Subject: Child-size robotic hands for our hire fleet

Hello,

We hire out robotics kit to schools, museums and trade fairs. We'd like a five-fingered servo hand on a forearm, about the size of a child's right hand. Visitors drive it themselves, and most of them also shake it. We need 100 a year.

Each finger must curl and open on its own. The thumb must meet the index finger and also lie across the palm, and the wrist should nod at least 30° each way. A fist should take less than a second. With the forearm level, the open hand should carry 50 g; thumb and index should pinch 10 g. It must hold either for half a minute. The fingers must open fully whichever way up the hand lies.

With straight fingers it should be no taller than 350 mm, no more than 80 mm across the palm and 85 mm across the forearm, and weigh under 400 g. It stands free on a table, or is fixed to our stands from below by four M3 bolts on a 50 mm circle.

Our controller stays outside. It has eight servo outputs for three-way plugs at 2.54 mm pitch, with 50 Hz pulses, and gives 5 V at up to 8 A in all. We write its software, so it can ramp a move or limit an output's current.

Fingers get pushed shut by hand and must come back unharmed. A straight fingertip must survive a 10 N knock toward the back of the hand. Use is indoors at about 25 °C, and nothing a child touches may pass 40 °C. Our technicians should be able to renew whatever wears in a finger within half an hour, with small hand tools.

We understand that you're a small robotics workshop with lathes, mills, a laser cutter and 3D printers, and that you buy in castings, mouldings, sheet work, springs and hobby parts.

Kind regards,
Fleet manager

The designer's answer:

**What the hand has to withstand**

1. **Three cases size the drives.** They are the level wrist with 50 g, the pinch, and the fist. A knock sizes the hinges. I rate each servo at a third of its stall torque, so that it can hold.
   - Wrist: I estimate the hand at 130 g, centred 65 mm beyond the axis. 0.130 × 9.81 × 0.065 = 0.083 N m. The load adds 0.05 × 9.81 × 0.057 = 0.028, so about 0.11 N m in all.
   - Pinch: 10 g between two pads with friction 0.3 needs 0.098 / (2 × 0.3) = 0.16 N.
   - Knock: 10 N acts 71.5 mm from a finger's root hinge, which makes 715 N mm.

**Seven motors for seventeen moving axes**

2. **One servo curls each digit, one swivels the thumb and one bends the wrist.** That is seven of the eight outputs. A motor at every hinge would need more outputs, and a 12.2 mm wide micro servo doesn't fit between the cheeks of a 13.5 mm finger.

3. **The five curl servos sit in the forearm.** In the palm they would put some 74 g beyond the wrist. At 45 mm that adds 0.03 N m and uses up nearly all of the wrist's rating.

4. **A tendon closes each digit and springs open it.** A finger pushed shut only slackens its tendon. A rod would pass the push into the gears. A second, opening tendon per digit would put ten liners across the wrist; at 1.8 mm pitch they need 18 mm, which is all the room between wrist servo and pivot nut.

**Getting a finger to close in the right order**

5. **Each hinge has its own torsion spring, wound tighter toward the tip.** The root spring gives 6.3 to 12 N mm, the middle one 10.2 to 15.3 and the tip's 17.5 to 31. The root therefore closes first, and if a link meets an object, the next one closes round it. A level finger loads its root with 0.0102 × 9.81 × 36 = 3.6 N mm, so 6.3 leaves 2.7 to open it against drag.

6. **Hinges are tongues between cheeks on 2.5 mm steel pins.** The shoulder lands on the cheeks and on a bridge behind the tongue to stop the finger straight; bevels stop it closed. In the knock the land, about 4 mm behind the pin, puts 715 / 4 = 180 N on the pin. Each 2.5 mm cheek then bears 90 / (2.5 × 2.5) = 14 MPa. The tongue is weaker: beside the spring's pocket 1.3 mm is left on each side, which bears 90 / (1.3 × 2.5) = 28 MPa.

7. **The knuckles are separate pieces.** Fingers at 16.5 mm pitch stand 3 mm apart, so a 13.2 mm pin can't be pushed in between them. Each finger is built on the bench, set into its pocket and held by one screw.

**Pull, travel and the choice of servo**

8. **A spool of 8.5 mm radius sits directly on each curl servo.** A fist takes in about 22.6 mm, which is 152° of the servo's 180°. At 600°/s that takes 0.25 s unloaded. A 13 g servo of 0.18 N m pulls 180 / 8.5 = 21 N at stall and 7.1 N rated. I estimate that a fist needs 5.6 N.

9. **The wrist, the thumb's curl and its swivel get a 20 g servo of 0.44 N m in the same case size.** Its rating is 0.147 N m, against 0.11 needed at the wrist; the small servo's 0.06 would fail. The thumb's tendon turns round the swivel and loses much of its pull. A pinch takes an estimated 10 N there, where the small servo is rated at 7.1 and this one at 17. That tendon also bears on the swivel 3.85 mm off its axis. A pinch so asks 10 × 3.85 = 39 N mm of the swivel servo, and the thumb's full rated pull 17 × 3.85 = 66; the small servo is rated at 60, this one at 147.

10. **A guard closes each spool's groove.** Its 0.3 mm gap is less than the 0.5 mm tendon, so a slack tendon stays in place.

**Packing five spools into a child's forearm**

11. **Three servos stand above a deck and two below.** Five guards of 21.8 mm in one row would need 109 mm, and the bore is 69. The lower pair stands 5.5 mm further forward, so that its tendons pass in front of the upper spools.

**Crossing the wrist without moving the fingers**

12. **The wrist servo lies across the neck and drives one ear of the palm.** It fills one half of the neck, and the tendons use the other. They run in PTFE liners through the wrist's own axis, so bending the wrist hardly changes their length. The horn's hub runs in the neck's wall, and the other ear turns on a brass bush.

**Swinging the thumb**

13. **The swivel axis lies in the palm's plane at 45°.** Servo and drive reach 35 mm behind the thumb's block. With an upright axis and the servo below the thumb, its tail would be 156 mm up, inside the wrist's drive ear. A steel journal in a brass bush takes side load and bending, so the servo gives the torque and holds the thumb only along the axis. At stall its case lifts the toe of its clamp with 440 / 24 = 18 N, 12.5 mm from the clamp's bar. The toe is 8 mm wide and 2.2 thick, which makes 18 × 12.5 / (8 × 2.2² / 6) = 35 MPa; at 1.8 mm it would be 52, more than the nylon's 48 or so.

**Heat and standing**

14. **The back has 52 slots of 2.5 × 14 mm.** Air enters 27 low ones and leaves by 25 higher ones; there is no fan. The controller's software must hold each servo's mean current over 200 s to 0.12 A.

15. **The base disc carries four M3 inserts on the 50 mm circle.** For free standing, the controller must ramp the wrist to 150°/s.

**Making 100 a year**

- Resin prints: forearm, hatch, sleeve, palm cover, knuckles, thumb block, segments and fingertips. They are smooth to touch, and printing forms the hollows and tendon tunnels in one piece. Moulds would need cores for these, which 100 hands don't justify. Hinge holes are reamed or drilled.
- Sintered nylon (PA12): palm, servo carrier, spools, guards, guides, wrist bracket and servo clamp. Most of them have thin ribs, snap catches or running faces.
- PETG print: base disc, which takes heat-set inserts.
- Turned: two brass bushes, the stainless swivel journal and 15 stainless pins.
- Coiled: root and middle springs in stainless wire, tip springs in phosphated music wire.
- Bought: servos, horns, screws, pivot nut, threaded inserts, braided tendon, liners, plugs, extension leads and grommet.

**Assembly and service**

1. Build each digit from its tip inward.
2. Fit the swivel servo, thumb and fingers to the palm.
3. Fit the pivot nut, wrist servo and wrist guide in the neck, then lower the hand over the horn.
4. Build the servo pack on the bench, with spools, tendons and plugs.
5. Slide the pack in while wires draw the tendons up through liners and digits.
6. Tie each tendon round its tip screw.
7. Close sleeve, base, palm cover and hatch.

A worn tendon is renewed with its spool in place: through the hatch for thumb, index and middle finger, with the sleeve off for ring and little finger.

**Check against the brief**

- Height 350 mm: met, 314.5.
- Palm 80 mm: met, 71. Forearm 85 mm: met, 74 over the hatch screws.
- Mass 400 g: to be weighed; I expect 322 to 367 g.
- Separate fingers, thumb to index and across the palm: met. Each digit has its own servo. The pads meet with the swivel at 14° and the thumb's root at 79°; at 0° and 81°, with its middle hinge at 70°, it lies across the palm.
- Wrist 30°: met, 35° each way.
- Fist within 1 s: met by calculation. Against 5.6 N of the stall's 21 the servo slows to about 440°/s, and 152° take 0.35 s.
- 50 g level: met with the load on the palm, 0.11 of 0.147 N m. At the fingertips, 160 mm out, it would take 0.16, which is too much to hold. The buyer has to say whether 50 g may lie there; if so, the wrist needs a stronger servo.
- 10 g pinch: to be tested. I expect 0.4 N against 0.16. Above about 0.5 N the fingertip folds in.
- Half a minute's hold: to be tested. The wrist draws 0.11 / 0.44 × 1.5 = 0.375 A, and 0.12 × 200 / 0.375 gives at least 64 s. In a pinch the thumb draws 10 / 52 × 1.5 = 0.29 A, which gives 83 s.
- Opening any way up: to be tested. 6.3 against 3.6 N mm leaves 2.7 / 4.8 = 0.56 N for the tendon's drag; if it takes more, the root spring must be wound tighter.
- Pushed shut: not yet shown. The curling hinges' tendon slackens and spares the gears, but the tip spring's wire bears 32 × 31 / (π × 0.6³) = 1460 MPa; its fatigue life has to be worked out. A thumb swung sideways by hand does turn its swivel servo's gears. They are steel; whether they and the wrist's stand a handshake has to be tested; if not, the drive that fails needs a slipping clutch.
- 10 N knock: to be tested. It puts 1.5 N m on the wrist, which is driven back to its stop against its gears. Its servo stalls at 0.44; if the gears don't stand this, the drive needs a slipping clutch, which the model lacks. A free-standing hand will fall over.
- 5 V, 8 A: met by estimate, but narrowly. Seven stalled servos draw an estimated 4 × 0.8 + 3 × 1.5 = 7.7 A; the bought ones have to be measured, and the software must cap any excess.
- Plugs and M3 circle: met, seven three-way plugs at 2.54 mm and four inserts on 50 mm.
- Standing free: missed where visitors reach it; elsewhere it needs the ramp. I estimate that it tips at 14°, and at 7.5° with wrist bent and loaded. A visitor's knock or handshake can throw it off the table. It needs a heavy foot or a table clamp, neither drawn yet, unless the buyer agrees to bolt it to a stand by its four M3 inserts wherever visitors reach it. Its instructions must give the wrist's ramp and the current limit for the controller's software.
- 40 °C surface: to be tested; I expect 32 on the forearm. The palm over the swivel servo is still to be worked out.
- Half-hour repair: to be timed for tendons, springs and pins; ring and little finger are the slow ones.

design.py (build123d, millimetres) builds the pieces and their assembly, and ends with product, the parts list, where each made piece names the folder of its shop programs. Its other words: bodies: what moves as one, the first standing still; joins: how the copies of a body hold; joints: a tree, each at 0 in the pose drawn; flexible: thin and springy; stops: copies that meet at the end of a range; couples: gears, screws, belts and cables; springs: their two ends; cables: drawn only; order: each copy with the way it comes from, and how far; show: about six seconds of the product at work; carries: the load of its use; yearly: how many are made in a year; spec: the ratings, loads, sizes and flows of such a product; drives: what moves each axis; tools: tool points with their payload. Part 1 of 3:

FILE: design.py
"""Five-finger tendon hand on a forearm: seven micro servos, printed shells and segments."""

from functools import cache
from math import acos, asin, atan2, cos, degrees, hypot, radians, sin, tan

from build123d import *


UP = (Align.CENTER, Align.CENTER, Align.MIN)
DOWN = (Align.CENTER, Align.CENTER, Align.MAX)
WALL = 2
PLAY, HORN_PLAY = 0.2, 0.15  # a side: between printed pieces that are set into each other, and round a horn

# Tapping screws, 2 mm
SCREW_D, HEAD_D, HEAD_H = 2, 3.8, 1.65
PILOT_D, CLEAR_D, SEAT_D, BOSS_D = 1.7, 2.3, 4.4, 6

# Micro servo, 13 g; its origin is on the output's axis, under the ears
CASE_L, CASE_W, CASE_UP, CASE_DOWN, CASE_NOSE = 22.8, 12.2, 6.8, 15.9, 6.1
EARS_L, EAR_T, EAR_PITCH = 32.3, 2.5, 27.8
COLLAR_D, COLLAR_H, GEAR_COVER_D = 11.6, 4, 5.6
SPLINE_D, SPLINE_TEETH, SPLINE_H = 4.8, 21, 3
CASE_MID = CASE_NOSE - CASE_L / 2
EAR_HOLES = [(CASE_MID + side * EAR_PITCH / 2, 0) for side in (-1, 1)]
COLLAR_TOP = CASE_UP + COLLAR_H
SPLINE_TOP = COLLAR_TOP + SPLINE_H
OUTLET_Z = 4 - CASE_DOWN  # where the lead leaves the case
WINDOW = (CASE_L + 0.5, CASE_W + 0.5)
LEAD_NOTCH = (0.55, 5)  # in a window's near end; with 0.25 more at the far end, the lead passes beside the case
SEAT_T = 5.5  # what an ear screw bites into
HORN_HUB_D, HORN_ARM_W, HORN_T, HORN_TOP = 7.2, 4.2, 1.5, SPLINE_TOP + 1.2
SPOOL_HORN, SWIVEL_HORN, WRIST_HORN = 6.5, 4.9, 14  # reach of the trimmed arms
SERVO_TORQUE, SERVO_SPEED = 0.18, 600  # N m at stall, degrees a second
STRONG_TORQUE, STRONG_SPEED = 0.44, 480  # the wrist, the thumb's curl and its swivel have a coreless servo of 20 g in the same case size

# Digits; a segment's origin is its own pin, z runs to the tip, the palm side is -y
FINGER_W, FINGER_PITCH, PAD_R, BACK_R = 13.5, 16.5, 3.5, 2.5
PAD, BACK = 7, 6  # from the pin to the palm side and to the back
FIRST_L, MIDDLE_L, TIP_L, THUMB_L = 27, 23, 29.5, 21
FORK_W, TONGUE_W, FORK_DEPTH = 8.5, 8.1, 4.7
HINGE_R, SHOULDER, BEVEL_ANGLE, BEVEL_BLEND = 4.3, 4.6, 43, 1.2
BEVEL = tan(radians(BEVEL_ANGLE))
BRIDGE_Y = HINGE_R + PLAY  # a bridge behind the tongue joins the cheeks, and stops the hinge straight
CORE_W, CORE_Y, CORE_Z, CORE_R = 9, (-2.8, 4.6), 6.6, 1.5  # the hollow of a segment, and how far from each pin it ends
PIN_D, PIN_L, PIN_EDGE, PIN_KNURL, PIN_TIGHT_D, PIN_FREE_D = 2.5, 13.2, 0.2, 2, 2.49, 2.7
TENDON_D, TUNNEL_W, TENDON_Y = 0.5, 1.2, -4.8
TUNNEL_Y = TENDON_Y + (TUNNEL_W - TENDON_D) / 2  # the tendon lies on its tunnel's palm-side wall
LIP_R, LIP_Z = 3 * TENDON_D, 6.4  # that wall ends in a round lip, which begins so far from the pin
TIP_SCREW_Z, TIP_SEAT = 9.5, 5
NOOSE_TURNS, NOOSE_AT, NOOSE_BED = 3, 2.2, (2, 0.6)  # the knot below the tip screw: its turns, how far from the screw they begin, and the width and depth of its bed
TIP_ROWS = [  # z, width, palm side, back, fullness
    (SHOULDER, 13.5, 4.4, 6, 3.8), (8, 13.5, 5.1, 6, 3.4), (12, 13.5, 6, 5.9, 3), (16, 13.5, 6.7, 5.6, 2.8), (19.5, 13.5, 7, 5.1, 2.7),
    (22.5, 13.4, 7, 4.4, 2.6), (25, 12.8, 6.8, 3.5, 2.5), (27, 11.4, 6.2, 2.3, 2.4), (28.4, 9, 5.3, 0.9, 2.3), (29.2, 5.6, 4.2, -0.4, 2.2),
    (TIP_L, 2, 3, -1.7, 2)]
TIP_CORE_ROWS = [(CORE_Z, 9.5, 2.8, 4.6, 3.4), (12, 10.6, 4.4, 4.5, 3), (17, 10.8, 5.4, 4.1, 2.8), (22, 10.6, 5.6, 3.1, 2.6), (25.5, 9.2, 5.1, 1.6, 2.4), (27.6, 5, 3.7, -0.5, 2.2)]
FINGER_CURL, THUMB_CURL, TIP_CURL, THUMB_BEVEL_ANGLE = 2 * BEVEL_ANGLE, 81, 90, 28  # degrees at which the bevels meet; the thumb's root and the tips have their own
FINGERS = {name: ((k - 1.5) * FINGER_PITCH, z) for k, (name, z) in enumerate([("little", 231), ("ring", 233), ("middle", 235), ("index", 233)])}
KNUCKLE_FACE, KNUCKLE_CORNER, KNUCKLE_RIM = 8.2, 3.5, 0.6
TANG_DEPTH, TANG_FRONT, KNUCKLE_SCREW, KNUCKLE_SEAT = 11, 2, (2.8, -8.3), 8.6

# Return springs, one in each tongue. Each is wound tighter than the one before it, so that a digit closes from its root outward,
# and in a pinch all but one of its hinges lie on a stop
COIL_D, COIL_GAP = 6, 0.02  # outside, and between turns
SPRINGS = KNUCKLE_SPRING, JOINT_SPRING, TIP_SPRING = (  # wire, turns, preload in degrees, leg
    (0.5, 9, 95, 9),  # 6.3 N mm straight, 12 closed; a level finger weighs 3.6 N mm on its knuckle
    (0.5, 10, 170, 7.5),  # 10.2 and 15.3
    (0.6, 9, 117, 7.5))  # 17.5 and 31; of music wire, the other two of stainless
LEG_SEAT_Y, LEG_WAY_Y, LEG_WAY_X, LEG_WAY_L = COIL_D / 2, -0.5, (-3.5, 0.5), KNUCKLE_SPRING[3] + 0.5  # both legs bear on flat walls, toward the back

# Forearm
SEAM_Z, LAP, LAP_T, WRIST_Z, BARREL_R, WRIST_SWING = 50, 5, 1.4, 155, 14.5, 35
SLEEVE_R, SEAM_R = 36, 36.5
SLEEVE_WALL = 1.6  # between its two rims
ARM_PROFILE = [(SEAM_R, SEAM_Z), (36.7, 70), (36.6, 86), (36.1, 97), (35.2, 106), (33.8, 114.5), (31.7, 123.5), (29.1, 132), (27.4, 140), (26.7, 148), (26.5, 158), (26.5, 171)]
SCOOP = [(BARREL_R, WRIST_Z), (15.4, 148), (20, 138.5), (26.6, 127.5), (33, 118.5), (42, 107)]  # the same on the back
SCOOP_BLEND = 2
HATCH = [(25, 60), (25, 104), (19, 121), (11, 132)]  # half width, z
HATCH_SCREWS = [(66, 35.6, 33.6), (124, 29.7, 28)]  # z, radius of the head's seat and of the tab
TAB_W, SILL_R, SILL_H = 10, 30, 4
HATCH_TABS = [(27.5, 57.5, 69.5), (22.5, 119, 146)]  # inner radius, z from, z to; the lower stands on the sill, the upper is a rib of the neck
GUIDE_SCREW = (151, 26, 26.4, 22.5)  # z, angle from the wrist axis, radius of the head's seat and of the pad
BRACKET_SCREW = (134.5, 8.8, 27.3, 23)  # z, y, x of the head's seat and of the pad
LEAD_SLOT, TENDON_SLOT = (-22.5, -15, -20, 63), (-19, -4, -35, 50)  # x from, x to, angle back, angle front
STOP_X, STOP_ANGLE, LUG_ANGLE, END_FLOAT = (0, 10), WRIST_SWING + 2, 8, 0.8  # a lug of the palm runs in a slot of the barrel
STOP_SLOT = (STOP_X[0] - END_FLOAT, STOP_X[1] + END_FLOAT, -STOP_ANGLE - LUG_ANGLE, STOP_ANGLE + LUG_ANGLE)
SCREW_CIRCLE, CARRIER_ANGLES, SLEEVE_ANGLES, BASE_ANGLES = 30.5, (40, 135, 225, 320), (65, 180, 295), (0, 120, 240)
BASE_T, BASE_FLOOR, BOLT_CIRCLE, INSERT_D, INSERT_L = 3, 1.4, 50, 4, 4
GROMMET_Z, GROMMET_FACE, GROMMET_HOLE, GROMMET_BORE, GROMMET_D = 15, 33.5, 16, 12, 21

# Vents in the back: air comes in through the sleeve, rises through the deck past the servos and leaves by the forearm and its neck
VENT_W, VENT_L, VENT_STEP, VENT_INNER_R = 2.5, 14, 7.2, 30  # the step in degrees
INLETS = [(19, [k for k in range(-8, 9) if abs(k) > 3]), (35.5, range(-8, 9))]  # z, steps from the middle of the back; the lower row spares the grommet
OUTLETS = [(z, [k + 0.5 for k in range(-5, 5)]) for z in (89.5, 106)]
NECK_VENTS, NECK_VENT_PITCH, NECK_VENT_AT, NECK_VENT_LEAN = 5, 4.5, (0, 22.5, 134), 30  # in the scoop, beside the wrist servo

# Servo carrier, spools and guides; their x and y are the pack's, whose front faces the hatch
PACK_TURN = -90
DECK_Z, DECK_T, DECK_R, PLATE_T = SEAM_Z + LAP, 2.5, 33.8, 2
DECK_WINDOWS = [(-15, (35, 22)), (-10.5, (54, 13)), (14, (47, 11)), (26, (32, 22))]  # y, size; the last is open to the rim, for the wrist's and the palm's lead
UPPER_Y, LOWER_Y, PLATE_TOP, PLATE_BOTTOM = 3, -2.5, 106, 15
CURL_SERVOS = {  # x, seat y, z of the output, output end up or down, side on which the tendon leaves, x in the guide
    "little": (-13.2, LOWER_Y, 38, 1, 1, -3.5), "ring": (13.2, LOWER_Y, 38, 1, -1, 3.5), "middle": (0, UPPER_Y, 92, 1, 1, 8.5),
    "index": (-17, UPPER_Y, 72, -1, -1, -19), "thumb": (17, UPPER_Y, 72, -1, 1, 19)}
SPOOL_R, SPOOL_FLANGE_D, SPOOL_T, GROOVE_W, GROOVE_Z = 8.5, 19.2, 4, 1, 14.5  # SPOOL_R: to the middle of the tendon
KNOT_R, KNOT_D, KNOT_ANGLE = 4.7, 2.6, 15  # the angle, above the spool's side: with the digit straight, the way from the knot's pocket faces the guard's exit
GUARD_GAP, GUARD_T, GUARD_SLOT, GUARD_EXIT = 0.3, 1, 1.6, (5, 58)  # the gap is less than the tendon; the exit in degrees above the spool's side
LINER_D, LINER_BEND, SOCKET_DEPTH, LINER_FLOAT = 1.6, 5, 4.5, 1  # PTFE tube, 1.6 x 0.8
GUIDE_T, GUIDE_SCREW_X, GUIDE_PROP_R, EYE_D = 3, 10, 32.5, LINER_D + 0.3
WRIST_TENDON_X = {name: -15 + 1.8 * k for k, name in enumerate(CURL_SERVOS)}
WRIST_GUIDE_H, WRIST_FLARE_R, WRIST_CROWN, WRIST_GUIDE_END, WRIST_LEAD = 8.5, 4, 2, -5.2, (-10.5, -9)
RIB_T, RIB_X, RIB_BACK, WEB_X = 1.6, 8.5, 14, 4.5
RACK_Y, RACK_Z, RACK_H, RACK_FLOOR, RACK_PITCH, RACK_WALL, CATCH = 20.7, 20, 7, 1.5, 4.1, 1.4, 0.7
PLUG, SOCKET, PLUG_IN, CONTACT_PITCH, CORE_D = (2.7, 7.9, 14), (4, 10.2, 18), 9.5, 2.54, 1.1
GRIP = 0.03  # a plug holds in its socket by the springs of its contacts

# Wrist
EAR_IN, EAR_OUT, PIVOT_EAR_R, DRIVE_EAR_R, PIVOT_EAR_EDGE, DRIVE_EAR_EDGE = 27.4, 31.6, 12, 8, 1.2, 2.8
EAR_DOME_R, EAR_DOME_X, WRIST_SCREW_X = 11, 33.3, 32.3
EAR_ROOT = WRIST_Z + 10
HORN_X = EAR_IN + HORN_T - 0.1
WRIST_SEAT_X = HORN_X - HORN_TOP
HUB_BORE = HORN_HUB_D + 0.1  # the horn's hub runs in the neck's wall, which centres the servo and takes the drive ear's side load
BUSH_D, BUSH_BORE, BUSH_L, BUSH_EDGE, BUSH_FLANGE_D, BUSH_FLANGE_T = 6, 3.2, 4.1, 0.3, 9, 0.8
BUSH_SEAT_X = END_FLOAT + BUSH_FLANGE_T - EAR_IN
EAR_BORE, NUT_X, NUT_AF, NUT_T, NUT_H = BUSH_D + 0.1, -24.4, 5.5, 2.4, 4

# Palm
PALM_BOTTOM, SPLIT_Y = 164.5, -8
PALM_BACK, PALM_BACK_R, PALM_WALL, ROOF_T, FLOOR_Z = 12.2, 6, 1.4, 1.3, 173.5
PALM_ROWS = [(158, -31.3, 31), (167, -31.8, 32.3), (176, -32.6, 34.8), (186, -33.3, 36.8), (196, -33.6, 37), (206, -33.4, 35.2), (218, -33.2, 33.6), (229, -33.1, 33.3), (240, -33.1, 33.3)]  # z, left, right
PALM_TOP = [(-40, 230.3), (-16.5, 234), (0, 236), (16.5, 236), (40, 233)]
COVER_TOP = [(-33.2, 219.3), (-10, 221.6), (10, 223.6), (33.5, 222)]
COVER_FRONT, COVER_EDGE_R, COVER_LIP_R = 14.5, 4, 1.1
MOUND_AT, MOUND_SIZE, MOUND_H, MOUND_BLEND = (27, 176), (37, 37), 3.4, 0.32
COVER_SCREWS = [(-27.5, 186, -12.4), (31, 198.5, -13.4)]  # x, z, y of the head's seat
PALM_GUIDE_Z, PALM_GUIDE_Y, PALM_GUIDE_L, PALM_EYE_LEAN = 180.5, -4, 21, (-8, 3, 14, 22, 38)
PALM_TENDON_X = {name: -18.2 + 3.2 * k for k, name in enumerate(CURL_SERVOS)}
CLAMP_SCREWS, CLAMP_TOE, CLAMP_T = [(-6.2, 210.5), (28.8, 210.5)], (8.5, 198), 2.2

# Thumb; the swivel's z runs out of the recess
SWIVEL_AT, SWIVEL_TILT, SWIVEL_SWING = (30, 3, 191), 45, 90  # the axis follows the recess
BLOCK_W, BLOCK_GAP, RECESS_R = 16.6, 0.5, 4
BLOCK_ROWS = [  # z, width, front, back, radius of the front and of the back corners
    (0.9, 13.6, -13.6, 6.8, 5.5, 6.5), (2.2, 15.4, -15.4, 7.7, 5.5, 7.4), (4.5, 16.5, -17, 8.2, 5.5, 7.9), (8, 16.6, -18.6, 7, 5, 7.7), (11.5, 16.6, -20.2, 3.5, 4.5, 7),
    (14.5, 16.6, -21.4, -1, 4.5, 6), (16.5, 16.2, -21.8, -4.6, 4.5, 5), (17.8, 14.6, -21.2, -7.6, 4.5, 4)]
THUMB_HINGE, THUMB_LEAN = (0, -15, 18), 38
SWIVEL_BORE, SWIVEL_BUSH_D, SWIVEL_BUSH_L, SWIVEL_BUSH_EDGE, FLANGE_D, FLANGE_T = 12, 14, 5, 0.3, 16, 0.6
JOURNAL_D, JOURNAL_BORE, JOURNAL_L = SWIVEL_BORE - 0.04, 10.3, BLOCK_ROWS[0][0] + SWIVEL_BUSH_L
HEEL_ANGLE, HEEL_L, HEEL_Z = SWIVEL_SWING + 2, 6.5, (3, 7.5)  # the block's heel stops on the recess's wall
SWIVEL_SEAT, SWIVEL_SCREW_Z, SWIVEL_TENDON_R, SWIVEL_EYE = -19, -0.9, 4.2, (8.2, -6, -6.2)

PACK = Rot(0, 0, PACK_TURN)
SWIVEL = Pos(SWIVEL_AT) * Rot(0, 180 - SWIVEL_TILT, 0)
THUMB_ROOT = Pos(THUMB_HINGE) * Rot(THUMB_LEAN, 0, 0)
SWIVEL_SERVO = SWIVEL * Pos(0, 0, SWIVEL_SEAT) * Rot(0, 0, 180)
WRIST_SERVO = Location(Plane((WRIST_SEAT_X, 0, WRIST_Z), x_dir=(0, 0, 1), z_dir=(1, 0, 0)))
PALM_EYES = {name: Pos(x, PALM_GUIDE_Y, PALM_GUIDE_Z) * Rot(8, lean, 0) for (name, x), lean in zip(PALM_TENDON_X.items(), PALM_EYE_LEAN)}
SERVO_FRONT = SWIVEL_AT[1] - CASE_W / 2


def facing(at, direction):
    """A place whose z points in that direction."""
    return Location(Plane(Vector(at), z_dir=Vector(direction)))


def radial(angle, radius, z):
    """A place on the forearm whose z points outward."""
    return Rot(0, 0, angle) * Pos(radius, 0, z) * Rot(0, 90, 0)


def on_circle(angles, z):
    return [Rot(0, 0, angle) * Pos(SCREW_CIRCLE, 0, z) for angle in angles]


def servo_place(name):
    x, y, z, end, _, _ = CURL_SERVOS[name]
    return Location(Plane((x, y, z), x_dir=(0, 0, end), z_dir=(0, -1, 0)))


def guide_screws(radius):
    """The places of the wrist guide's two screws, at that radius."""
    return [radial(180 + side * GUIDE_SCREW[1], radius, GUIDE_SCREW[0]) for side in (-1, 1)]


def bracket_screws(x):
    """The places of the wrist bracket's two screws, at that x."""
    return [Pos(x, side * BRACKET_SCREW[1], BRACKET_SCREW[0]) * Rot(0, 90, 0) for side in (-1, 1)]


def liner_socket(name):
    """The floor of a liner's socket in the tendon guide, in the pack; its z points at the wrist."""
    _, seat, _, _, _, x = CURL_SERVOS[name]
    at = Vector(x, seat - GROOVE_Z, PLATE_TOP + GUIDE_T)
    return facing(at, Vector(WRIST_TENDON_X[name], 0, WRIST_Z - WRIST_GUIDE_H + 3).rotate(Axis.Z, -PACK_TURN) - at)


@cache
def eye(length, bore):
    """A way through a wall, flared at both ends; centred on the origin, along z."""
    mouth = bore / 2 + 0.7
    with BuildPart() as hole:
        with BuildSketch(Plane.XZ):
            with BuildLine():
                ThreePointArc((mouth, -length / 2), (bore / 2, 0), (mouth, length / 2))
                Polyline((mouth, length / 2), (0, length / 2), (0, -length / 2), (mouth, -length / 2))
            make_face()
        revolve(axis=Axis.Z)
    return hole.part


def barrel_sector(x0, x1, back, front, inner, outer):
    """A sector about the wrist's axis; its angles count from upright toward the palm side."""
    with BuildPart() as sector:
        with BuildSketch(Plane.XZ):
            with Locations((x0, inner)):
                Rectangle(x1 - x0, outer - inner, align=(Align.MIN, Align.MIN))
        revolve(axis=Axis.X, revolution_arc=front - back)
    return Pos(0, 0, WRIST_Z) * Rot(back, 0, 0) * sector.part


def horn_outline(reach, arms, play=0.0):
    with BuildSketch() as outline:
        Circle(HORN_HUB_D / 2 + play)
        with PolarLocations(0, arms):
            RectangleRounded(reach + play, HORN_ARM_W + 2 * play, 1, align=(Align.MIN, Align.CENTER))
    return outline.sketch


@cache
def servo_window():
    """The way for a servo and its lead through its seat."""
    with BuildPart() as window:
        with BuildSketch():
            with Locations((CASE_MID + WINDOW[0] / 2, 0)):
                Rectangle(WINDOW[0] + 0.25, WINDOW[1], align=(Align.MAX, Align.CENTER))
                Rectangle(*LEAD_NOTCH, align=(Align.MIN, Align.CENTER))
        extrude(amount=-SEAT_T)
    return window.part


# ---------------------------------------------------------------- digits


@cache
def lip():
    """What is taken from the end of a tunnel's wall to round it; the wall lies at -y and ends toward +z."""
    with BuildPart() as flare:
        with BuildSketch(Plane.YZ):
            with Locations((TUNNEL_W, 0)):
                Rectangle(TUNNEL_W + LIP_R, LIP_R + 0.3, align=(Align.MAX, Align.MIN))
            with Locations((-LIP_R, 0)):
                Circle(LIP_R, mode=Mode.SUBTRACT)
        extrude(amount=TUNNEL_W / 2, both=True)
    return flare.part


@cache
def fork_relief(bevel=BEVEL):
    """What is taken from a segment's far end, about the next pin: cheeks, stop land, slot, tendon lip and holes."""
    with BuildPart() as relief:
        with BuildSketch(Plane.XZ):  # the slot, with a lead-in
            half = [(FORK_W / 2, -FORK_DEPTH), (FORK_W / 2, SHOULDER - 0.3), (FORK_W / 2 + 0.8, SHOULDER + 0.5)]
            Polygon(*half, *[(-x, z) for x, z in reversed(half)], align=None)
        extrude(amount=PAD + 2, both=True)
        with BuildSketch(Plane.YZ):  # the bridge stays; its ramp winds the spring's leg up as the tongue goes in
            Polygon((LEG_SEAT_Y, -FORK_DEPTH), (10, -FORK_DEPTH), (10, 10), (BRIDGE_Y, 10), (BRIDGE_Y, -1), align=None)
        extrude(amount=10, both=True, mode=Mode.SUBTRACT)
        with BuildSketch(Plane.YZ):
            with BuildLine():
                Polyline((-HINGE_R, 0), (-SHOULDER, -SHOULDER * BEVEL), (-2 * PAD, -SHOULDER * BEVEL - (2 * PAD - SHOULDER) * bevel), (-2 * PAD, 10), (10, 10), (10, SHOULDER), (1.5, SHOULDER), (0, HINGE_R))
                RadiusArc((-HINGE_R, 0), (0, HINGE_R), HINGE_R)
            make_face()
        extrude(amount=10, both=True)
        Cylinder(PIN_TIGHT_D / 2, 20, rotation=(0, 90, 0))
        with Locations((LEG_WAY_X[0], LEG_WAY_Y, -FORK_DEPTH)):
            Box(LEG_WAY_X[1] - LEG_WAY_X[0], LEG_SEAT_Y - LEG_WAY_Y, LEG_WAY_L - FORK_DEPTH, align=(Align.MIN, Align.MIN, Align.MAX))
        with Locations((0, TUNNEL_Y - TUNNEL_W / 2, -LIP_Z)):
            add(lip())
    return relief.part


@cache
def tongue():
    with BuildPart() as part:
        with BuildSketch(Plane.YZ):
            with BuildLine():
                ThreePointArc((-HINGE_R, 0), (0, -HINGE_R), (HINGE_R, 0))
                Polyline((HINGE_R, 0), (HINGE_R, SHOULDER), (HINGE_R - 2, SHOULDER + 1), (2 - HINGE_R, SHOULDER + 1), (-HINGE_R + 0.6, SHOULDER), (-HINGE_R, 0))
            make_face()
        extrude(amount=TONGUE_W / 2, both=True)
    return part.part


def coil_of(spring):
    """A spring's coil: its radius to the middle of the wire, its pitch and its length."""
    wire, turns, _, _ = spring
    return (COIL_D - wire) / 2, wire + COIL_GAP, turns * (wire + COIL_GAP)


@cache
def spring_room(spring):
    """The pin's bore, the coil's pocket, the way of one leg into the hollow, which drains through it, and the slit in which the other swings."""
    pocket, wire, (radius, _, coil) = COIL_D / 2 + PLAY, spring[0], coil_of(spring)
    with BuildPart() as room:
        with BuildSketch(Plane.YZ):
            Circle(pocket)
            Rectangle(2 * pocket, HINGE_R + 1, align=(Align.CENTER, Align.MAX))
            with Locations((LEG_WAY_Y, 0)):
                Rectangle(LEG_SEAT_Y - LEG_WAY_Y, CORE_Z, align=(Align.MIN, Align.MIN))
        extrude(amount=(coil + wire + 0.3) / 2, both=True)
        with Locations((-coil / 2 - wire / 2 - 0.15, 0, wire - radius)):
            Box(2 * wire, HINGE_R + 1, HINGE_R, align=(Align.MIN, Align.MAX, Align.MAX))
        Cylinder(PIN_FREE_D / 2, FINGER_W, rotation=(0, 90, 0))
    return room.part


def finger_section():
    with BuildSketch() as section:
        with Locations((0, (BACK - PAD) / 2)):
            Rectangle(FINGER_W, PAD + BACK)
        fillet(section.vertices().group_by(Axis.Y)[0], PAD_R)
        fillet(section.vertices().group_by(Axis.Y)[-1], BACK_R)
    return section.sketch


def segment(length, spring):
    with BuildPart() as part:
        extrude(Plane.XY.offset(SHOULDER) * finger_section(), amount=length + 1)
        with BuildSketch(Plane.YZ):  # the bevel on which the hinge closes, blended into the pad
            bevel = Polygon((-SHOULDER / BEVEL, SHOULDER), (-PAD, PAD * BEVEL), (-PAD, length + SHOULDER + 1), (BACK, length + SHOULDER + 1), (BACK, SHOULDER), align=None)
            fillet(bevel.vertices().group_by(Axis.X)[0].sort_by(Axis.Y)[0], BEVEL_BLEND)
        extrude(amount=FINGER_W, both=True, mode=Mode.INTERSECT)
        add(tongue())
        with BuildSketch(Plane.XY.offset(CORE_Z)):
            with Locations((0, sum(CORE_Y) / 2)):
                RectangleRounded(CORE_W, CORE_Y[1] - CORE_Y[0], CORE_R)
        extrude(amount=length - 2 * CORE_Z, mode=Mode.SUBTRACT)
        add(spring_room(spring), mode=Mode.SUBTRACT)
        with Locations((0, 0, length)):
            add(fork_relief(), mode=Mode.SUBTRACT)
        with Locations((0, TUNNEL_Y, LIP_Z)):
            Box(TUNNEL_W, TUNNEL_W, length - 2 * LIP_Z, align=UP, mode=Mode.SUBTRACT)
        with Locations(Pos(0, TUNNEL_Y - TUNNEL_W / 2, LIP_Z) * Rot(0, 180, 0)):
            add(lip(), mode=Mode.SUBTRACT)
    return part.part


def make_first_segment():
    return segment(FIRST_L, KNUCKLE_SPRING)


def make_middle_segment():
    return segment(MIDDLE_L, JOINT_SPRING)


def make_thumb_segment():
    return segment(THUMB_L, KNUCKLE_SPRING)


def tip_form(rows):
    turns = [radians(90 + 15 * k) for k in range(24)]
    with BuildPart() as form:
        for z, width, pad, back, full in rows:
            with BuildSketch(Plane.XY.offset(z)):
                with BuildLine():
                    reach = [(abs(cos(t)) ** full + abs(sin(t)) ** full) ** (-1 / full) for t in turns]
                    Spline(*[(width / 2 * r * cos(t), (back - pad) / 2 + (back + pad) / 2 * r * sin(t)) for r, t in zip(reach, turns)], periodic=True)
                make_face()
        loft()
    return form.part


def make_fingertip():
    seat = facing((0, -TIP_SEAT, TIP_SCREW_Z), (0, -1, 0))  # the screw round which the tendon is tied
    with BuildPart() as core:
        add(tip_form(TIP_CORE_ROWS))
        with Locations(seat):
            Cylinder(SEAT_D / 2 + 0.2, TIP_SEAT + LEG_WAY_Y, align=DOWN, mode=Mode.SUBTRACT)
    with BuildPart() as part:
        add(tip_form(TIP_ROWS))
        add(tongue())
        add(core.part, mode=Mode.SUBTRACT)
        add(spring_room(TIP_SPRING), mode=Mode.SUBTRACT)
        with BuildSketch(Plane.XZ.offset(TIP_SEAT - NOOSE_BED[1])):  # the knot lies in this bed
            with Locations((0, TIP_SCREW_Z - NOOSE_AT + TENDON_D)):
                RectangleRounded(NOOSE_BED[0], TIP_SCREW_Z - SHOULDER, TENDON_D, align=(Align.CENTER, Align.MAX))
        extrude(amount=PAD, mode=Mode.SUBTRACT)
        with Locations(seat):
            Cylinder(SEAT_D / 2, 3, align=UP, mode=Mode.SUBTRACT)
            Cylinder(PILOT_D / 2, 7, align=DOWN, mode=Mode.SUBTRACT)
    return part.part


def knuckle_blank(play):
    """A finger's root piece; with play, its pocket in the palm, in which it seats on the floor and the back."""
    with BuildPart() as blank:
        with BuildSketch(Plane.XZ.offset(-BACK)) as face:
            with Locations((0, -KNUCKLE_FACE - play)):
                Rectangle(FINGER_W + 2 * play, 14, align=(Align.CENTER, Align.MIN))
            fillet(face.vertices().group_by(Axis.Y)[0], KNUCKLE_CORNER + play)
        extrude(amount=BACK + PAD + 20 * play)
        if not play:
            chamfer(blank.faces().sort_by(Axis.Y)[0].edges(), 0.6)
        with BuildSketch(Plane.XY.offset(-TANG_DEPTH)):
            with Locations((0, -TANG_FRONT - 2 * play)):
                Rectangle(FINGER_W + 2 * play, TANG_FRONT + BACK + 2 * play, align=(Align.CENTER, Align.MIN))
        extrude(amount=TANG_DEPTH)
        chamfer(blank.edges().group_by(Axis.Z)[0], 0.5)
    return blank.part


@cache
def knuckle_rim():
    """The bevel round the mouth of a knuckle's pocket."""
    with BuildPart() as rim:
        for grown in (PLAY - 0.1, PLAY + KNUCKLE_RIM + 0.1):
            with BuildSketch(Plane.XZ.offset(grown - PLAY - KNUCKLE_RIM - SPLIT_Y)):
                with Locations((0, -KNUCKLE_FACE - grown)):
                    RectangleRounded(FINGER_W + 2 * grown, 20, KNUCKLE_CORNER + grown, align=(Align.CENTER, Align.MIN))
        loft()
    return rim.part


def make_knuckle():
    with BuildPart() as part:
        add(knuckle_blank(0))
        add(fork_relief(), mode=Mode.SUBTRACT)
        with Locations((0, TUNNEL_Y, -LIP_Z)):  # the liner ends against this tunnel
            Box(TUNNEL_W, TUNNEL_W, TANG_DEPTH, align=DOWN, mode=Mode.SUBTRACT)
        with Locations(facing((KNUCKLE_SCREW[0], BACK, KNUCKLE_SCREW[1]), (0, 1, 0))):
            Cylinder(PILOT_D / 2, 6, align=DOWN, mode=Mode.SUBTRACT)
    return part.part


def thumb_point(y, z):
    """A point given about the thumb's first pin, in the block's side view."""
    at = (THUMB_ROOT * Pos(0, y, z)).position
    return at.Y, at.Z


STUB_END = SWIVEL_SEAT + HORN_TOP - HORN_T - 0.2
BLOCK_TUNNEL = [(-SWIVEL_TENDON_R, STUB_END), (-SWIVEL_TENDON_R, 3), thumb_point(TUNNEL_Y, -LIP_Z - 1.2), thumb_point(TUNNEL_Y, -LIP_Z)]  # y, z


def make_thumb_block():
    face, horn = BLOCK_ROWS[0][0], SWIVEL_SEAT + HORN_TOP
    with BuildPart() as part:
        for z, width, front, back, front_r, back_r in BLOCK_ROWS:
            with BuildSketch(Plane.XY.offset(z)) as section:
                with Locations((0, (front + back) / 2)):
                    Rectangle(width, back - front)
                fillet(section.vertices().group_by(Axis.Y)[0], front_r)
                fillet(section.vertices().group_by(Axis.Y)[-1], back_r)
        loft()
        extrude(THUMB_ROOT * Pos(0, 0, -6) * finger_section(), amount=SHOULDER + 7)
        with BuildSketch(Plane.XY.offset(HEEL_Z[0]) * Rot(0, 0, HEEL_ANGLE)):
            with Locations((BLOCK_W / 2 + BLOCK_GAP, HEEL_L)):
                RectangleRounded(BLOCK_W / 2, HEEL_L + 1, 1, align=(Align.MAX, Align.MAX))
        extrude(amount=HEEL_Z[1] - HEEL_Z[0])
        with Locations((0, 0, face)):  # the stub on which the journal is bonded
            Cylinder(JOURNAL_BORE / 2 - 0.05, face - STUB_END, align=DOWN)
        chamfer(part.edges().group_by(Axis.Z)[0], 0.3)
        with Locations(THUMB_ROOT):
            add(fork_relief(tan(radians(THUMB_BEVEL_ANGLE))), mode=Mode.SUBTRACT)
        extrude(Plane.XY.offset(horn) * horn_outline(JOURNAL_D, 2, HORN_PLAY), amount=-3, mode=Mode.SUBTRACT)
        Cylinder(CLEAR_D / 2, 20, mode=Mode.SUBTRACT)
        with Locations((0, 0, SWIVEL_SCREW_Z)):
            Cylinder(SEAT_D / 2, 25, align=UP, mode=Mode.SUBTRACT)
        with BuildSketch(Plane.YZ):  # the tendon's tunnel, with round bends
            with BuildLine():
                FilletPolyline(*BLOCK_TUNNEL, radius=3.5)
            trace(line_width=TUNNEL_W)
            with Locations((-SWIVEL_TENDON_R, face)):  # along the stub it is a groove, which the journal covers
                Rectangle(2, face - STUB_END, align=(Align.MAX, Align.MAX))
        extrude(amount=TUNNEL_W / 2, both=True, mode=Mode.SUBTRACT)
        with BuildSketch(Plane.XZ.offset(SWIVEL_TENDON_R - 1.2)):  # the round lip over which the tendon turns in
            with Locations((TUNNEL_W / 2 + LIP_R, STUB_END + LIP_R)):
                Rectangle(LIP_R, LIP_R, align=(Align.MAX, Align.MAX))
                Circle(LIP_R, mode=Mode.SUBTRACT)
        extrude(amount=3, mode=Mode.SUBTRACT)
    return part.part


def make_swivel_journal():
    """Runs closely in the bush, which so takes the thumb's bending moment; the servo floats on its horn and gives only torque."""
    with BuildPart() as part:
        Cylinder(JOURNAL_D / 2, JOURNAL_L, align=UP)
        chamfer(part.edges().group_by(Axis.Z)[0], PIN_EDGE)
        Hole(JOURNAL_BORE / 2)
    return part.part


def make_hinge_pin():
    """Goes in chamfer first; a knurl on its last 2 mm bites into the cheek."""
    with BuildPart() as part:
        Cylinder(PIN_D / 2, PIN_L, align=UP)
        chamfer(part.edges().group_by(Axis.Z)[0], PIN_EDGE)
    return part.part


@cache
def return_spring(spring):
    """A torsion spring about x, its legs along z; the finger winds it tighter."""
    (wire, _, _, leg), (radius, pitch, length) = spring, coil_of(spring)
    with BuildPart() as part:
        with BuildLine() as path:
            add(Location(Plane((-length / 2, 0, 0), x_dir=(0, 1, 0), z_dir=(1, 0, 0))) * Edge.make_helix(pitch, length, radius))
        coil = path.edges()[0]
        with BuildSketch(Plane(coil @ 0, z_dir=coil % 0)):
            Circle(wire / 2)
        sweep(path=coil, is_frenet=True)
        for end, side in zip(part.faces().filter_by(GeomType.PLANE).sort_by(Axis.X), (-1, 1)):
            extrude(end, amount=leg, dir=(0, 0, side))
    return part.part


def make_knuckle_spring():
    return return_spring(KNUCKLE_SPRING)


def make_joint_spring():
    return return_spring(JOINT_SPRING)


def make_tip_spring():
    return return_spring(TIP_SPRING)


# ---------------------------------------------------------------- palm


@cache
def palm_slab(inset):
    """The palm's sides and back; with an inset, the room inside."""
    with BuildPart() as slab:
        for z, left, right in PALM_ROWS:
            with BuildSketch(Plane.XY.offset(z)) as section:
                with Locations((left + inset, SPLIT_Y - inset)):
                    Rectangle(right - left - 2 * inset, PALM_BACK - SPLIT_Y, align=(Align.MIN, Align.MIN))
                fillet(section.vertices().group_by(Axis.Y)[-1], PALM_BACK_R - inset)
        loft()
    return slab.part


def knuckle_arch():
    """All that lies under the arch of the knuckles."""
    with BuildPart() as arch:
        for x, top in PALM_TOP:
            with BuildSketch(Plane.YZ.offset(x)):
                with BuildLine():
                    rise = Spline((PALM_BACK + 0.5, top - 23), (BACK + 1.6, top), tangents=[(0, 1), (-1, 1)])
                    Polyline(rise @ 1, (-2, top), (SPLIT_Y - 1, top - 7.5), (SPLIT_Y - 1, WRIST_Z), (PALM_BACK + 0.5, WRIST_Z), rise @ 0)
                make_face()
        loft()
    return arch.part


def recess(grown, corner):
    """The thumb's recess, or the walls round it."""
    end, side = grown
    with BuildPart() as part:
        with BuildSketch(Plane.XZ) as outline:
            with Locations((BLOCK_W / 2 + BLOCK_GAP + side, -end)):
                Rectangle(40, 40, align=(Align.MAX, Align.MIN))
            fillet(outline.vertices().group_by(Axis.X)[-1].sort_by(Axis.Y)[0], corner)
        extrude(amount=30, both=True)
    return SWIVEL * part.part


@cache
def wrist_drum(radius):
    """The room of the neck, between the ears."""
    with BuildPart() as drum:
        with Locations((0, 0, WRIST_Z)):
            Cylinder(radius, 2 * EAR_IN, rotation=(0, 90, 0))
    return drum.part


def palm_room():
    """The hollow of the palm, less what stands in it."""
    with BuildPart() as room:
        with BuildSketch(Plane.XZ):
            roof = [(x + side * FINGER_PITCH / 2 * (1.4 if abs(x + side) > 25 else 1), z - TANG_DEPTH - ROOF_T) for x, z in FINGERS.values() for side in (-1, 1)]
            Polygon((-40, FLOOR_Z), (-25, PALM_BOTTOM + 5), (-EAR_IN + 2, PALM_BOTTOM + 2), (EAR_IN - 2, PALM_BOTTOM + 2), (EAR_IN - 2, FLOOR_Z), (40, FLOOR_Z), (40, roof[-1][1]), *reversed(roof), (-40, roof[0][1]), align=None)
        extrude(amount=20, both=True)
        add(palm_slab(PALM_WALL), mode=Mode.INTERSECT)
        add(wrist_drum(BARREL_R + 0.5 + PALM_WALL), mode=Mode.SUBTRACT)
        with Locations((0, 0, FLOOR_Z)):  # a solid bar behind the tendons leads the wrist's torque across the palm
            Box(80, PALM_BACK, 10, align=(Align.CENTER, Align.MIN, Align.MAX), mode=Mode.SUBTRACT)
        add(recess((SWIVEL_BUSH_L, PALM_WALL), 1), mode=Mode.SUBTRACT)
        with BuildSketch(Plane.XZ.offset(-SERVO_FRONT)):  # bosses of the clamp
            with Locations(*CLAMP_SCREWS):
                Circle(BOSS_D / 2 - 0.4)
        extrude(amount=-20, mode=Mode.SUBTRACT)
        with Locations(SWIVEL_SERVO * Pos(CASE_MID, 0, EAR_T / 2)):  # cradle: a post at each ear, ribs under the case
            with Locations((-EARS_L / 2 + 1.6, -2, 0), (EARS_L / 2 - 1.6, -2, 0)):
                Box(6.4, CASE_W + 4, 7, mode=Mode.SUBTRACT)
            with Locations((0, -CASE_W / 2, 3), (0, -CASE_W / 2, -12)):
                Box(CASE_L, 3, 2, align=(Align.CENTER, Align.MAX, Align.CENTER), mode=Mode.SUBTRACT)
            Box(EARS_L + 2 * PLAY, CASE_W, EAR_T + 2 * PLAY)
            with Locations((0, 0, -3)):
                Box(WINDOW[0], CASE_W, 15)
        with Locations((PALM_TENDON_X["middle"], SPLIT_Y + 0.8, PALM_GUIDE_Z)):  # the rib that gathers the tendons
            Box(PALM_GUIDE_L, 20, GUIDE_T, align=(Align.CENTER, Align.MIN, Align.CENTER), mode=Mode.SUBTRACT)
        with Locations((PALM_TENDON_X["middle"], 0, FLOOR_Z)):  # behind the tendons the rib stands on the bar, which takes their side pull
            Box(PALM_GUIDE_L, PALM_BACK, PALM_GUIDE_Z - FLOOR_Z, align=(Align.CENTER, Align.MIN, Align.MIN), mode=Mode.SUBTRACT)
    return room.part


def make_palm():
    with BuildPart() as part:
        add(palm_slab(0))
        add(knuckle_arch(), mode=Mode.INTERSECT)
        with Locations((0, 0, PALM_BOTTOM)):
            Box(100, 60, 20, align=DOWN, mode=Mode.SUBTRACT)
        for x, radius, edge, hand in ((-EAR_IN, PIVOT_EAR_R, PIVOT_EAR_EDGE, -1), (EAR_IN, DRIVE_EAR_R, DRIVE_EAR_EDGE, 1)):
            with BuildPart() as ear:
                with BuildSketch(Plane.YZ.offset(x)):
                    with BuildLine():
                        ThreePointArc((-radius, WRIST_Z), (0, WRIST_Z - radius), (radius, WRIST_Z))
                        roots = [Spline((side * radius, WRIST_Z), (side * 7.5, EAR_ROOT), tangents=[(0, 1), (side * (7.5 - radius), 7)]) for side in (-1, 1)]
                        Line(roots[0] @ 1, roots[1] @ 1)
                    make_face()
                extrude(amount=hand * (EAR_OUT - EAR_IN), dir=(1, 0, 0))
                fillet(ear.faces().sort_by(Axis.X)[0 if hand < 0 else -1].edges().sort_by(Axis.Z)[:-1], edge)
        with Locations(facing((EAR_DOME_X - EAR_DOME_R, 0, WRIST_Z), (1, 0, 0)) * Pos(0, 0, EAR_DOME_R)):  # the drive ear swells to a dome
            Sphere(EAR_DOME_R, arc_size1=48, align=DOWN)
        add(wrist_drum(BARREL_R + 0.5), mode=Mode.SUBTRACT)
        add(barrel_sector(*STOP_X, -LUG_ANGLE, LUG_ANGLE, BARREL_R - WALL + PLAY, BARREL_R + 1))
        add(palm_room(), mode=Mode.SUBTRACT)
        for (x, z, _), depth in zip(COVER_SCREWS, (19, 5.5)):  # bosses, each with a pilot for the cover
            with Locations(facing((x, SPLIT_Y, z), (0, -1, 0))):
                Cylinder(BOSS_D / 2 - 0.2, depth, align=DOWN)
                Cone(SEAT_D / 2, SEAT_D / 2 - 0.2, 1.2, align=UP)
                with Locations((0, 0, 1.2)):
                    Cylinder(PILOT_D / 2, 7.4 if depth > 6 else 6.3, align=DOWN, mode=Mode.SUBTRACT)
        add(recess((0, 0), 0.5), mode=Mode.SUBTRACT)
        with Locations(SWIVEL):
            Cylinder(SWIVEL_BUSH_D / 2 + 0.15, SWIVEL_BUSH_L + 0.1, align=DOWN, mode=Mode.SUBTRACT)
        with Locations(SWIVEL * Pos(SWIVEL_EYE) * Rot(0, 90, 0)):  # socket of the thumb's liner, which leads its tendon level onto the horn's hub
            with Locations((0, 0, -1)):
                Box(3.6, 5, SOCKET_DEPTH + 1, align=UP)
            Cylinder(EYE_D / 2, SOCKET_DEPTH, align=UP, mode=Mode.SUBTRACT)
            Cylinder(TUNNEL_W / 2, 1, align=DOWN, mode=Mode.SUBTRACT)
        for x, z in FINGERS.values():
            with Locations((x, 0, z)):
                add(knuckle_blank(PLAY), mode=Mode.SUBTRACT)
                add(knuckle_rim(), mode=Mode.SUBTRACT)
                with Locations((0, TUNNEL_Y, -5)):  # socket of the liner
                    Cylinder(EYE_D / 2, 10, align=DOWN, mode=Mode.SUBTRACT)
                with Locations((0, TUNNEL_Y, -TANG_DEPTH - ROOF_T)):
                    Cone(EYE_D / 2 + 0.7, EYE_D / 2, 1.5, align=UP, mode=Mode.SUBTRACT)
            with Locations(facing((x + KNUCKLE_SCREW[0], KNUCKLE_SEAT, z + KNUCKLE_SCREW[1]), (0, 1, 0))):
                Cylinder(SEAT_D / 2, 6, align=UP, mode=Mode.SUBTRACT)
                Cylinder(CLEAR_D / 2, 4, align=DOWN, mode=Mode.SUBTRACT)
        with Locations(*PALM_EYES.values()):
            add(eye(GUIDE_T + 3, EYE_D), mode=Mode.SUBTRACT)
        with BuildSketch(Plane.XY.offset(WRIST_Z + BARREL_R)):  # way for the tendons and the lead
            with Locations((LEAD_SLOT[0] - 0.5, -0.5)):
                RectangleRounded(TENDON_SLOT[1] - LEAD_SLOT[0] + 1.5, 14, 2.5, align=(Align.MIN, Align.MAX))
        extrude(amount=4, both=True, mode=Mode.SUBTRACT)
        with Locations(*[facing((x, SERVO_FRONT, z), (0, -1, 0)) for x, z in CLAMP_SCREWS]):
            Cylinder(PILOT_D / 2, 7.5, align=DOWN, mode=Mode.SUBTRACT)
        with BuildSketch(Plane.YZ.offset(EAR_IN - 0.2)):  # the horn slides into this slot from below
            with Locations((0, WRIST_Z)):
                Circle(HORN_HUB_D / 2 + HORN_PLAY)
                Rectangle(HORN_HUB_D + 2 * HORN_PLAY, 12, align=(Align.CENTER, Align.MAX))
                Rectangle(HORN_ARM_W + 2 * HORN_PLAY, WRIST_HORN + 0.3, align=(Align.CENTER, Align.MIN))
        extrude(amount=HORN_X - EAR_IN + 0.2, mode=Mode.SUBTRACT)
        with Locations(facing((EAR_DOME_X, 0, WRIST_Z), (1, 0, 0))):
            CounterBoreHole(CLEAR_D / 2, SEAT_D / 2, EAR_DOME_X - WRIST_SCREW_X, 6)
        with Locations(facing((-EAR_OUT, 0, WRIST_Z), (-1, 0, 0))):  # the pivot screw's head passes too: this ear floats along its bush
            Hole(EAR_BORE / 2, 6)
    return part.part


def cover_depth(x, z):
    """How far the palm's face stands forward: a low crown, and the mound at the thumb."""
    crown = COVER_FRONT - 0.8 * (x / 33) ** 2 - 1.2 * max(0, (z - 195) / 27) ** 2
    rise = min(max((1 - hypot((x - MOUND_AT[0]) / MOUND_SIZE[0], (z - MOUND_AT[1]) / MOUND_SIZE[1])) / MOUND_BLEND, 0), 1)
    return crown + MOUND_H * rise * rise * (3 - 2 * rise)


def cover_form(inset):
    rows = [row for row in PALM_ROWS if row[0] < COVER_TOP[0][1] - 5]
    top = [(COVER_TOP[0][0] + inset, COVER_TOP[0][1] - inset), *[(x, z - inset) for x, z in COVER_TOP[1:-1]], (COVER_TOP[-1][0] - inset, COVER_TOP[-1][1] - inset)]
    with BuildPart() as form:
        for z in range(152, 231, 6):
            with BuildSketch(Plane.XY.offset(z)):
                with BuildLine():
                    face = Spline(*[(x, inset - cover_depth(x, z)) for x in range(-42, 43, 6)])
                    Polyline(face @ 1, (42, SPLIT_Y + inset), (-42, SPLIT_Y + inset), face @ 0)
                make_face()
        loft()
        with BuildSketch(Plane.XZ) as outline:
            with BuildLine():
                left = Spline(*[(x + inset, z) for z, x, _ in rows], top[0])
                Spline(*top)
                right = Spline(*[(x - inset, z) for z, _, x in rows], top[-1])
                Line(left @ 0, right @ 0)
            make_face()
            fillet(outline.vertices().sort_by(Axis.Y)[-2:], COVER_EDGE_R + 0.5 - inset)
        extrude(amount=25, mode=Mode.INTERSECT)
        rim = form.edges().filter_by(lambda e: max(v.Y for v in e.vertices()) < SPLIT_Y - 1 and e.center().Z > rows[0][0] + 1)
        fillet(rim, COVER_EDGE_R - inset)
        with Locations((0, 0, PALM_BOTTOM + inset)):
            Box(100, 60, 20, align=DOWN, mode=Mode.SUBTRACT)
    return form.part

def make_palm_cover():
    with BuildPart() as room:
        add(cover_form(PALM_WALL))
        add(wrist_drum(BARREL_R + 0.5 + PALM_WALL), mode=Mode.SUBTRACT)
        add(recess((PALM_WALL, PALM_WALL), RECESS_R + PALM_WALL), mode=Mode.SUBTRACT)
        with Locations(*[facing((x, SPLIT_Y, z), (0, -1, 0)) for x, z, _ in COVER_SCREWS]):
            Cylinder(BOSS_D / 2 + 0.4, 30, mode=Mode.SUBTRACT)
    with BuildPart() as part:
        add(cover_form(0))
        add(recess((0, 0), RECESS_R), mode=Mode.SUBTRACT)
        sharp = [face for face in part.faces() if face.geom_type in (GeomType.PLANE, GeomType.CYLINDER) and face.center().Y < SPLIT_Y - 1 and face.center().Z < SWIVEL_AT[2] + 8]
        fillet([edge for face in sharp for edge in face.edges() if edge.center().Y < SPLIT_Y - 2 and edge.geom_type != GeomType.LINE], COVER_LIP_R)
        add(room.part, mode=Mode.SUBTRACT)
        add(wrist_drum(BARREL_R + 0.5), mode=Mode.SUBTRACT)
        with Locations((sum(LEAD_SLOT[:2]) / 2, SPLIT_Y, WRIST_Z + BARREL_R)):  # way for the swivel servo's lead
            Box(LEAD_SLOT[1] - LEAD_SLOT[0], 4, 8, mode=Mode.SUBTRACT)
        for x, z, seat in COVER_SCREWS:
            with Locations(facing((x, seat, z), (0, -1, 0))):
                Cylinder(SEAT_D / 2, 6, align=UP, mode=Mode.SUBTRACT)
                Cylinder(CLEAR_D / 2, 8, align=DOWN, mode=Mode.SUBTRACT)
            with Locations(facing((x, SPLIT_Y, z), (0, -1, 0))):
                Cylinder(SEAT_D / 2 + PLAY, 1.5, align=UP, mode=Mode.SUBTRACT)
    return part.part


def make_servo_clamp():
    """Lies on the swivel servo; x and y are the palm's x and z."""
    with BuildPart() as part:
        with BuildSketch():
            SlotCenterPoint(Vector(CLAMP_SCREWS[0]) / 2 + Vector(CLAMP_SCREWS[1]) / 2, CLAMP_SCREWS[1], BOSS_D)
            SlotCenterPoint((CLAMP_TOE[0], (CLAMP_TOE[1] + CLAMP_SCREWS[0][1]) / 2 - 1), CLAMP_TOE, 8)
            with Locations(*CLAMP_SCREWS):
                Circle(CLEAR_D / 2, mode=Mode.SUBTRACT)
        extrude(amount=CLAMP_T)
    return part.part


def make_swivel_bush():
    with BuildPart() as part:
        Cylinder(FLANGE_D / 2, FLANGE_T, align=UP)
        Cylinder(SWIVEL_BUSH_D / 2, SWIVEL_BUSH_L, align=DOWN)
        Hole(SWIVEL_BORE / 2)
        chamfer(part.edges().group_by(Axis.Z)[0].sort_by(SortBy.RADIUS)[-1], SWIVEL_BUSH_EDGE)
        chamfer(part.edges().group_by(Axis.Z)[-1].sort_by(SortBy.RADIUS)[0], SWIVEL_BUSH_EDGE)
    return part.part


def make_wrist_bush():
    """The pivot screw clamps its flange to the neck, and the ear turns on it."""
    with BuildPart() as part:
        Cylinder(BUSH_D / 2, BUSH_L, align=UP)
        chamfer(part.edges().group_by(Axis.Z)[-1], BUSH_EDGE)
        Cylinder(BUSH_FLANGE_D / 2, BUSH_FLANGE_T, align=UP)
        Hole(BUSH_BORE / 2)
    return part.part


# ---------------------------------------------------------------- forearm


@cache
def arm_round(inset):
    """The forearm as a body of revolution."""
    with BuildPart() as part:
        with BuildSketch(Plane.XZ):
            with BuildLine():
                side = Spline(*[(r - inset, z) for r, z in ARM_PROFILE])
                Polyline(side @ 1, (0, ARM_PROFILE[-1][1]), (0, SEAM_Z), side @ 0)
            make_face()
        revolve(axis=Axis.Z)
    return Rot(0, 0, 90) * part.part


def arm_form(inset):
    """The forearm with the wrist's barrel and the scoops that run down from it."""
    slope = [(y - inset * (1.2 if k > 1 else 1), z) for k, (y, z) in enumerate(SCOOP)]
    with BuildPart() as part:
        with BuildSketch(Plane.YZ):
            with BuildLine():
                ThreePointArc(slope[0], (0, WRIST_Z + BARREL_R - inset), (-slope[0][0], WRIST_Z))
                for side in (-1, 1):
                    Spline(*[(side * y, z) for y, z in slope], tangents=[(0, -1), (side * 0.62, -0.78)])
                Polyline(slope[-1], (slope[-1][0], 0), (-slope[-1][0], 0), (-slope[-1][0], slope[-1][1]))
            make_face()
        extrude(amount=45, both=True)
        add(arm_round(inset), mode=Mode.INTERSECT)
    return part.part


def hatch_prism(grown):
    with BuildPart() as prism:
        with BuildSketch(Plane.YZ.offset(-15)) as outline:
            Polygon(*HATCH, *[(-y, z) for y, z in reversed(HATCH)], align=None)
            fillet(outline.vertices(), 8)
            if grown:
                offset(amount=grown)
        extrude(amount=-30)
    return prism.part


def vents(rows):
    """Upright slots through the back of a round shell."""
    with BuildPart() as slots:
        with BuildSketch(*[radial(90 + k * VENT_STEP, VENT_INNER_R, z) for z, steps in rows for k in steps]):
            SlotOverall(VENT_L, VENT_W)
        extrude(amount=SEAM_R + WALL - VENT_INNER_R)
    return slots.part


def make_forearm():
    with BuildPart() as ledge:  # the hatch lies on it
        add(hatch_prism(1.5))
        add(hatch_prism(-1.5), mode=Mode.SUBTRACT)
        add(arm_round(WALL + 1.2), mode=Mode.SUBTRACT)
    with BuildPart() as opening:
        add(hatch_prism(PLAY))
        add(arm_round(WALL + 0.1), mode=Mode.SUBTRACT)
    with BuildPart() as room:
        add(arm_form(WALL))
        add(ledge.part, mode=Mode.SUBTRACT)
        for place in on_circle(CARRIER_ANGLES + SLEEVE_ANGLES, DECK_Z + DECK_T):
            with BuildSketch(place):
                Circle(BOSS_D / 2)
                Rectangle(6, BOSS_D, align=(Align.MIN, Align.CENTER))
            extrude(amount=8, mode=Mode.SUBTRACT)
        with BuildSketch(Plane.XZ.rotated((0, 0, CARRIER_ANGLES[1]))):  # the sill under the hatch runs from boss to boss
            with Locations((SILL_R, DECK_Z + DECK_T)):
                Rectangle(SEAM_R - SILL_R, SILL_H, align=(Align.MIN, Align.MIN))
        revolve(axis=Axis.Z, revolution_arc=CARRIER_ANGLES[2] - CARRIER_ANGLES[1], mode=Mode.SUBTRACT)
        for inner, low, high in HATCH_TABS:
            with Locations((-inner, 0, low)):
                Box(15, TAB_W, high - low, align=(Align.MAX, Align.CENTER, Align.MIN), mode=Mode.SUBTRACT)
        with Locations(*guide_screws(GUIDE_SCREW[3]), *bracket_screws(BRACKET_SCREW[3])):
            Box(8, 7, 6, align=UP, mode=Mode.SUBTRACT)
        with Locations(facing((NUT_X + NUT_T + 0.4, 0, WRIST_Z), (-1, 0, 0))):
            Cylinder(4.8, 6, align=UP, mode=Mode.SUBTRACT)
        with Locations((NUT_X + 2, 0, WRIST_Z)):  # stop for the wrist guide
            with Locations((0, -9, 0), (0, 9, 0)):
                Box(8, 4, 2, align=UP, mode=Mode.SUBTRACT)
    with BuildPart() as part:
        add(arm_form(0))
        fillet(part.edges().filter_by(GeomType.BSPLINE).filter_by(lambda e: min(v.Z for v in e.vertices()) > SCOOP[-1][1]), SCOOP_BLEND)
        add(room.part, mode=Mode.SUBTRACT)
        add(opening.part, mode=Mode.SUBTRACT)
        add(vents(OUTLETS), mode=Mode.SUBTRACT)
        with BuildSketch(Pos(NECK_VENT_AT) * Rot(NECK_VENT_LEAN - 90, 0, 0)):
            with GridLocations(NECK_VENT_PITCH, 1, NECK_VENTS, 1):
                SlotOverall(VENT_L, VENT_W, rotation=90)
        extrude(amount=2 * WALL, both=True, mode=Mode.SUBTRACT)
        with Locations(*[radial(180, tab, z) for z, _, tab in HATCH_SCREWS]):
            Cylinder(BOSS_D / 2 + PLAY, 3, align=UP, mode=Mode.SUBTRACT)
            Cylinder(PILOT_D / 2, 6.5, align=DOWN, mode=Mode.SUBTRACT)
        with Locations(*on_circle(CARRIER_ANGLES + SLEEVE_ANGLES, DECK_Z + DECK_T)):
            Cylinder(PILOT_D / 2, 6.5, align=UP, mode=Mode.SUBTRACT)
        with Locations(*bracket_screws(BRACKET_SCREW[2])):  # these two heads stand proud on low bosses
            Cylinder(SEAT_D / 2 - 0.2, 2, align=DOWN)
        with Locations(*guide_screws(GUIDE_SCREW[2]), *bracket_screws(BRACKET_SCREW[2])):
            Cylinder(SEAT_D / 2 - 0.2, 3, align=UP, mode=Mode.SUBTRACT)
            Cylinder(CLEAR_D / 2, 5, align=DOWN, mode=Mode.SUBTRACT)
        for slot in (LEAD_SLOT, TENDON_SLOT, STOP_SLOT):
            add(barrel_sector(*slot, BARREL_R - 2 * WALL, BARREL_R + WALL), mode=Mode.SUBTRACT)
        with Locations(WRIST_SERVO):  # room for the servo's collar, and the bearing of its horn
            Cylinder(HUB_BORE / 2, 20, align=UP, mode=Mode.SUBTRACT)
            with Locations((-3, 0, 0)):
                Box(19, COLLAR_D + 0.6, COLLAR_TOP + 0.4, align=UP, mode=Mode.SUBTRACT)
        with BuildSketch(Plane.YZ.offset(BUSH_SEAT_X)):  # the bush's flange slides down this flat
            SlotCenterPoint((0, WRIST_Z + BARREL_R), (0, WRIST_Z), BUSH_FLANGE_D + 2 * PLAY)
        extrude(amount=-2, mode=Mode.SUBTRACT)
        with Locations(facing((BUSH_SEAT_X, 0, WRIST_Z), (-1, 0, 0))):
            Cylinder(BUSH_BORE / 2, 6, align=DOWN, mode=Mode.SUBTRACT)
        with BuildSketch(Plane.YZ.offset(NUT_X)):
            with Locations((0, WRIST_Z)):
                RegularPolygon(NUT_AF / 2 + 0.1, 6, major_radius=False)
        extrude(amount=4, mode=Mode.SUBTRACT)
    return part.part


def make_hatch():
    with BuildPart() as room:
        add(arm_round(WALL))
        with Locations(*[radial(180, tab, z) for z, _, tab in HATCH_SCREWS]):
            Cylinder(BOSS_D / 2, 6, align=UP, mode=Mode.SUBTRACT)
    with BuildPart() as part:
        add(hatch_prism(0))
        add(arm_round(0), mode=Mode.INTERSECT)
        add(room.part, mode=Mode.SUBTRACT)
        with Locations(*[radial(180, seat, z) for z, seat, _ in HATCH_SCREWS]):
            Cylinder(SEAT_D / 2 - 0.2, 4, align=UP, mode=Mode.SUBTRACT)
            Cylinder(CLEAR_D / 2, 4, align=DOWN, mode=Mode.SUBTRACT)
    return part.part


def make_sleeve():
    lip, panel = SEAM_R - WALL - PLAY, facing((0, GROMMET_FACE, GROMMET_Z), (0, 1, 0))
    with BuildPart() as part:
        with Locations(panel):  # a flat panel for the grommet
            Cylinder(GROMMET_D / 2 + 1.4, 2 * WALL)
        Cylinder(SLEEVE_R - 1, SEAM_Z, align=UP, mode=Mode.INTERSECT)
        with BuildSketch(Plane.XZ):
            Polygon((SLEEVE_R - WALL, 0), (SLEEVE_R - 0.6, 0), (SLEEVE_R, 0.6), (SEAM_R, SEAM_Z - 0.5), (SEAM_R - 0.4, SEAM_Z - 0.1), (lip, SEAM_Z - 0.1), (lip, DECK_Z - 0.5),
                    (lip - 0.5, DECK_Z), (lip - LAP_T, DECK_Z), (lip - LAP_T, SEAM_Z - 1.5), (SEAM_R - SLEEVE_WALL, SEAM_Z - 4),
                    (SLEEVE_R - SLEEVE_WALL, BASE_T + 1), (SLEEVE_R - WALL, BASE_T + 0.5), align=None)
        revolve(axis=Axis.Z)
        for places, height, hole in ((on_circle(SLEEVE_ANGLES, DECK_Z - DECK_T), DECK_T, CLEAR_D), (on_circle(BASE_ANGLES, BASE_T), 7.5, PILOT_D)):
            for place in places:
                with BuildSketch(place):
                    Circle(BOSS_D / 2)
                    Rectangle(2.9 if hole == CLEAR_D else 4.6, BOSS_D, align=(Align.MIN, Align.CENTER))
                    Circle(hole / 2, mode=Mode.SUBTRACT)
                extrude(amount=height)
        with Locations(panel):
            Cylinder(GROMMET_D / 2 + 0.3, 5, align=UP, mode=Mode.SUBTRACT)
            Cylinder(GROMMET_HOLE / 2, 10, mode=Mode.SUBTRACT)
        add(vents(INLETS), mode=Mode.SUBTRACT)
    return part.part
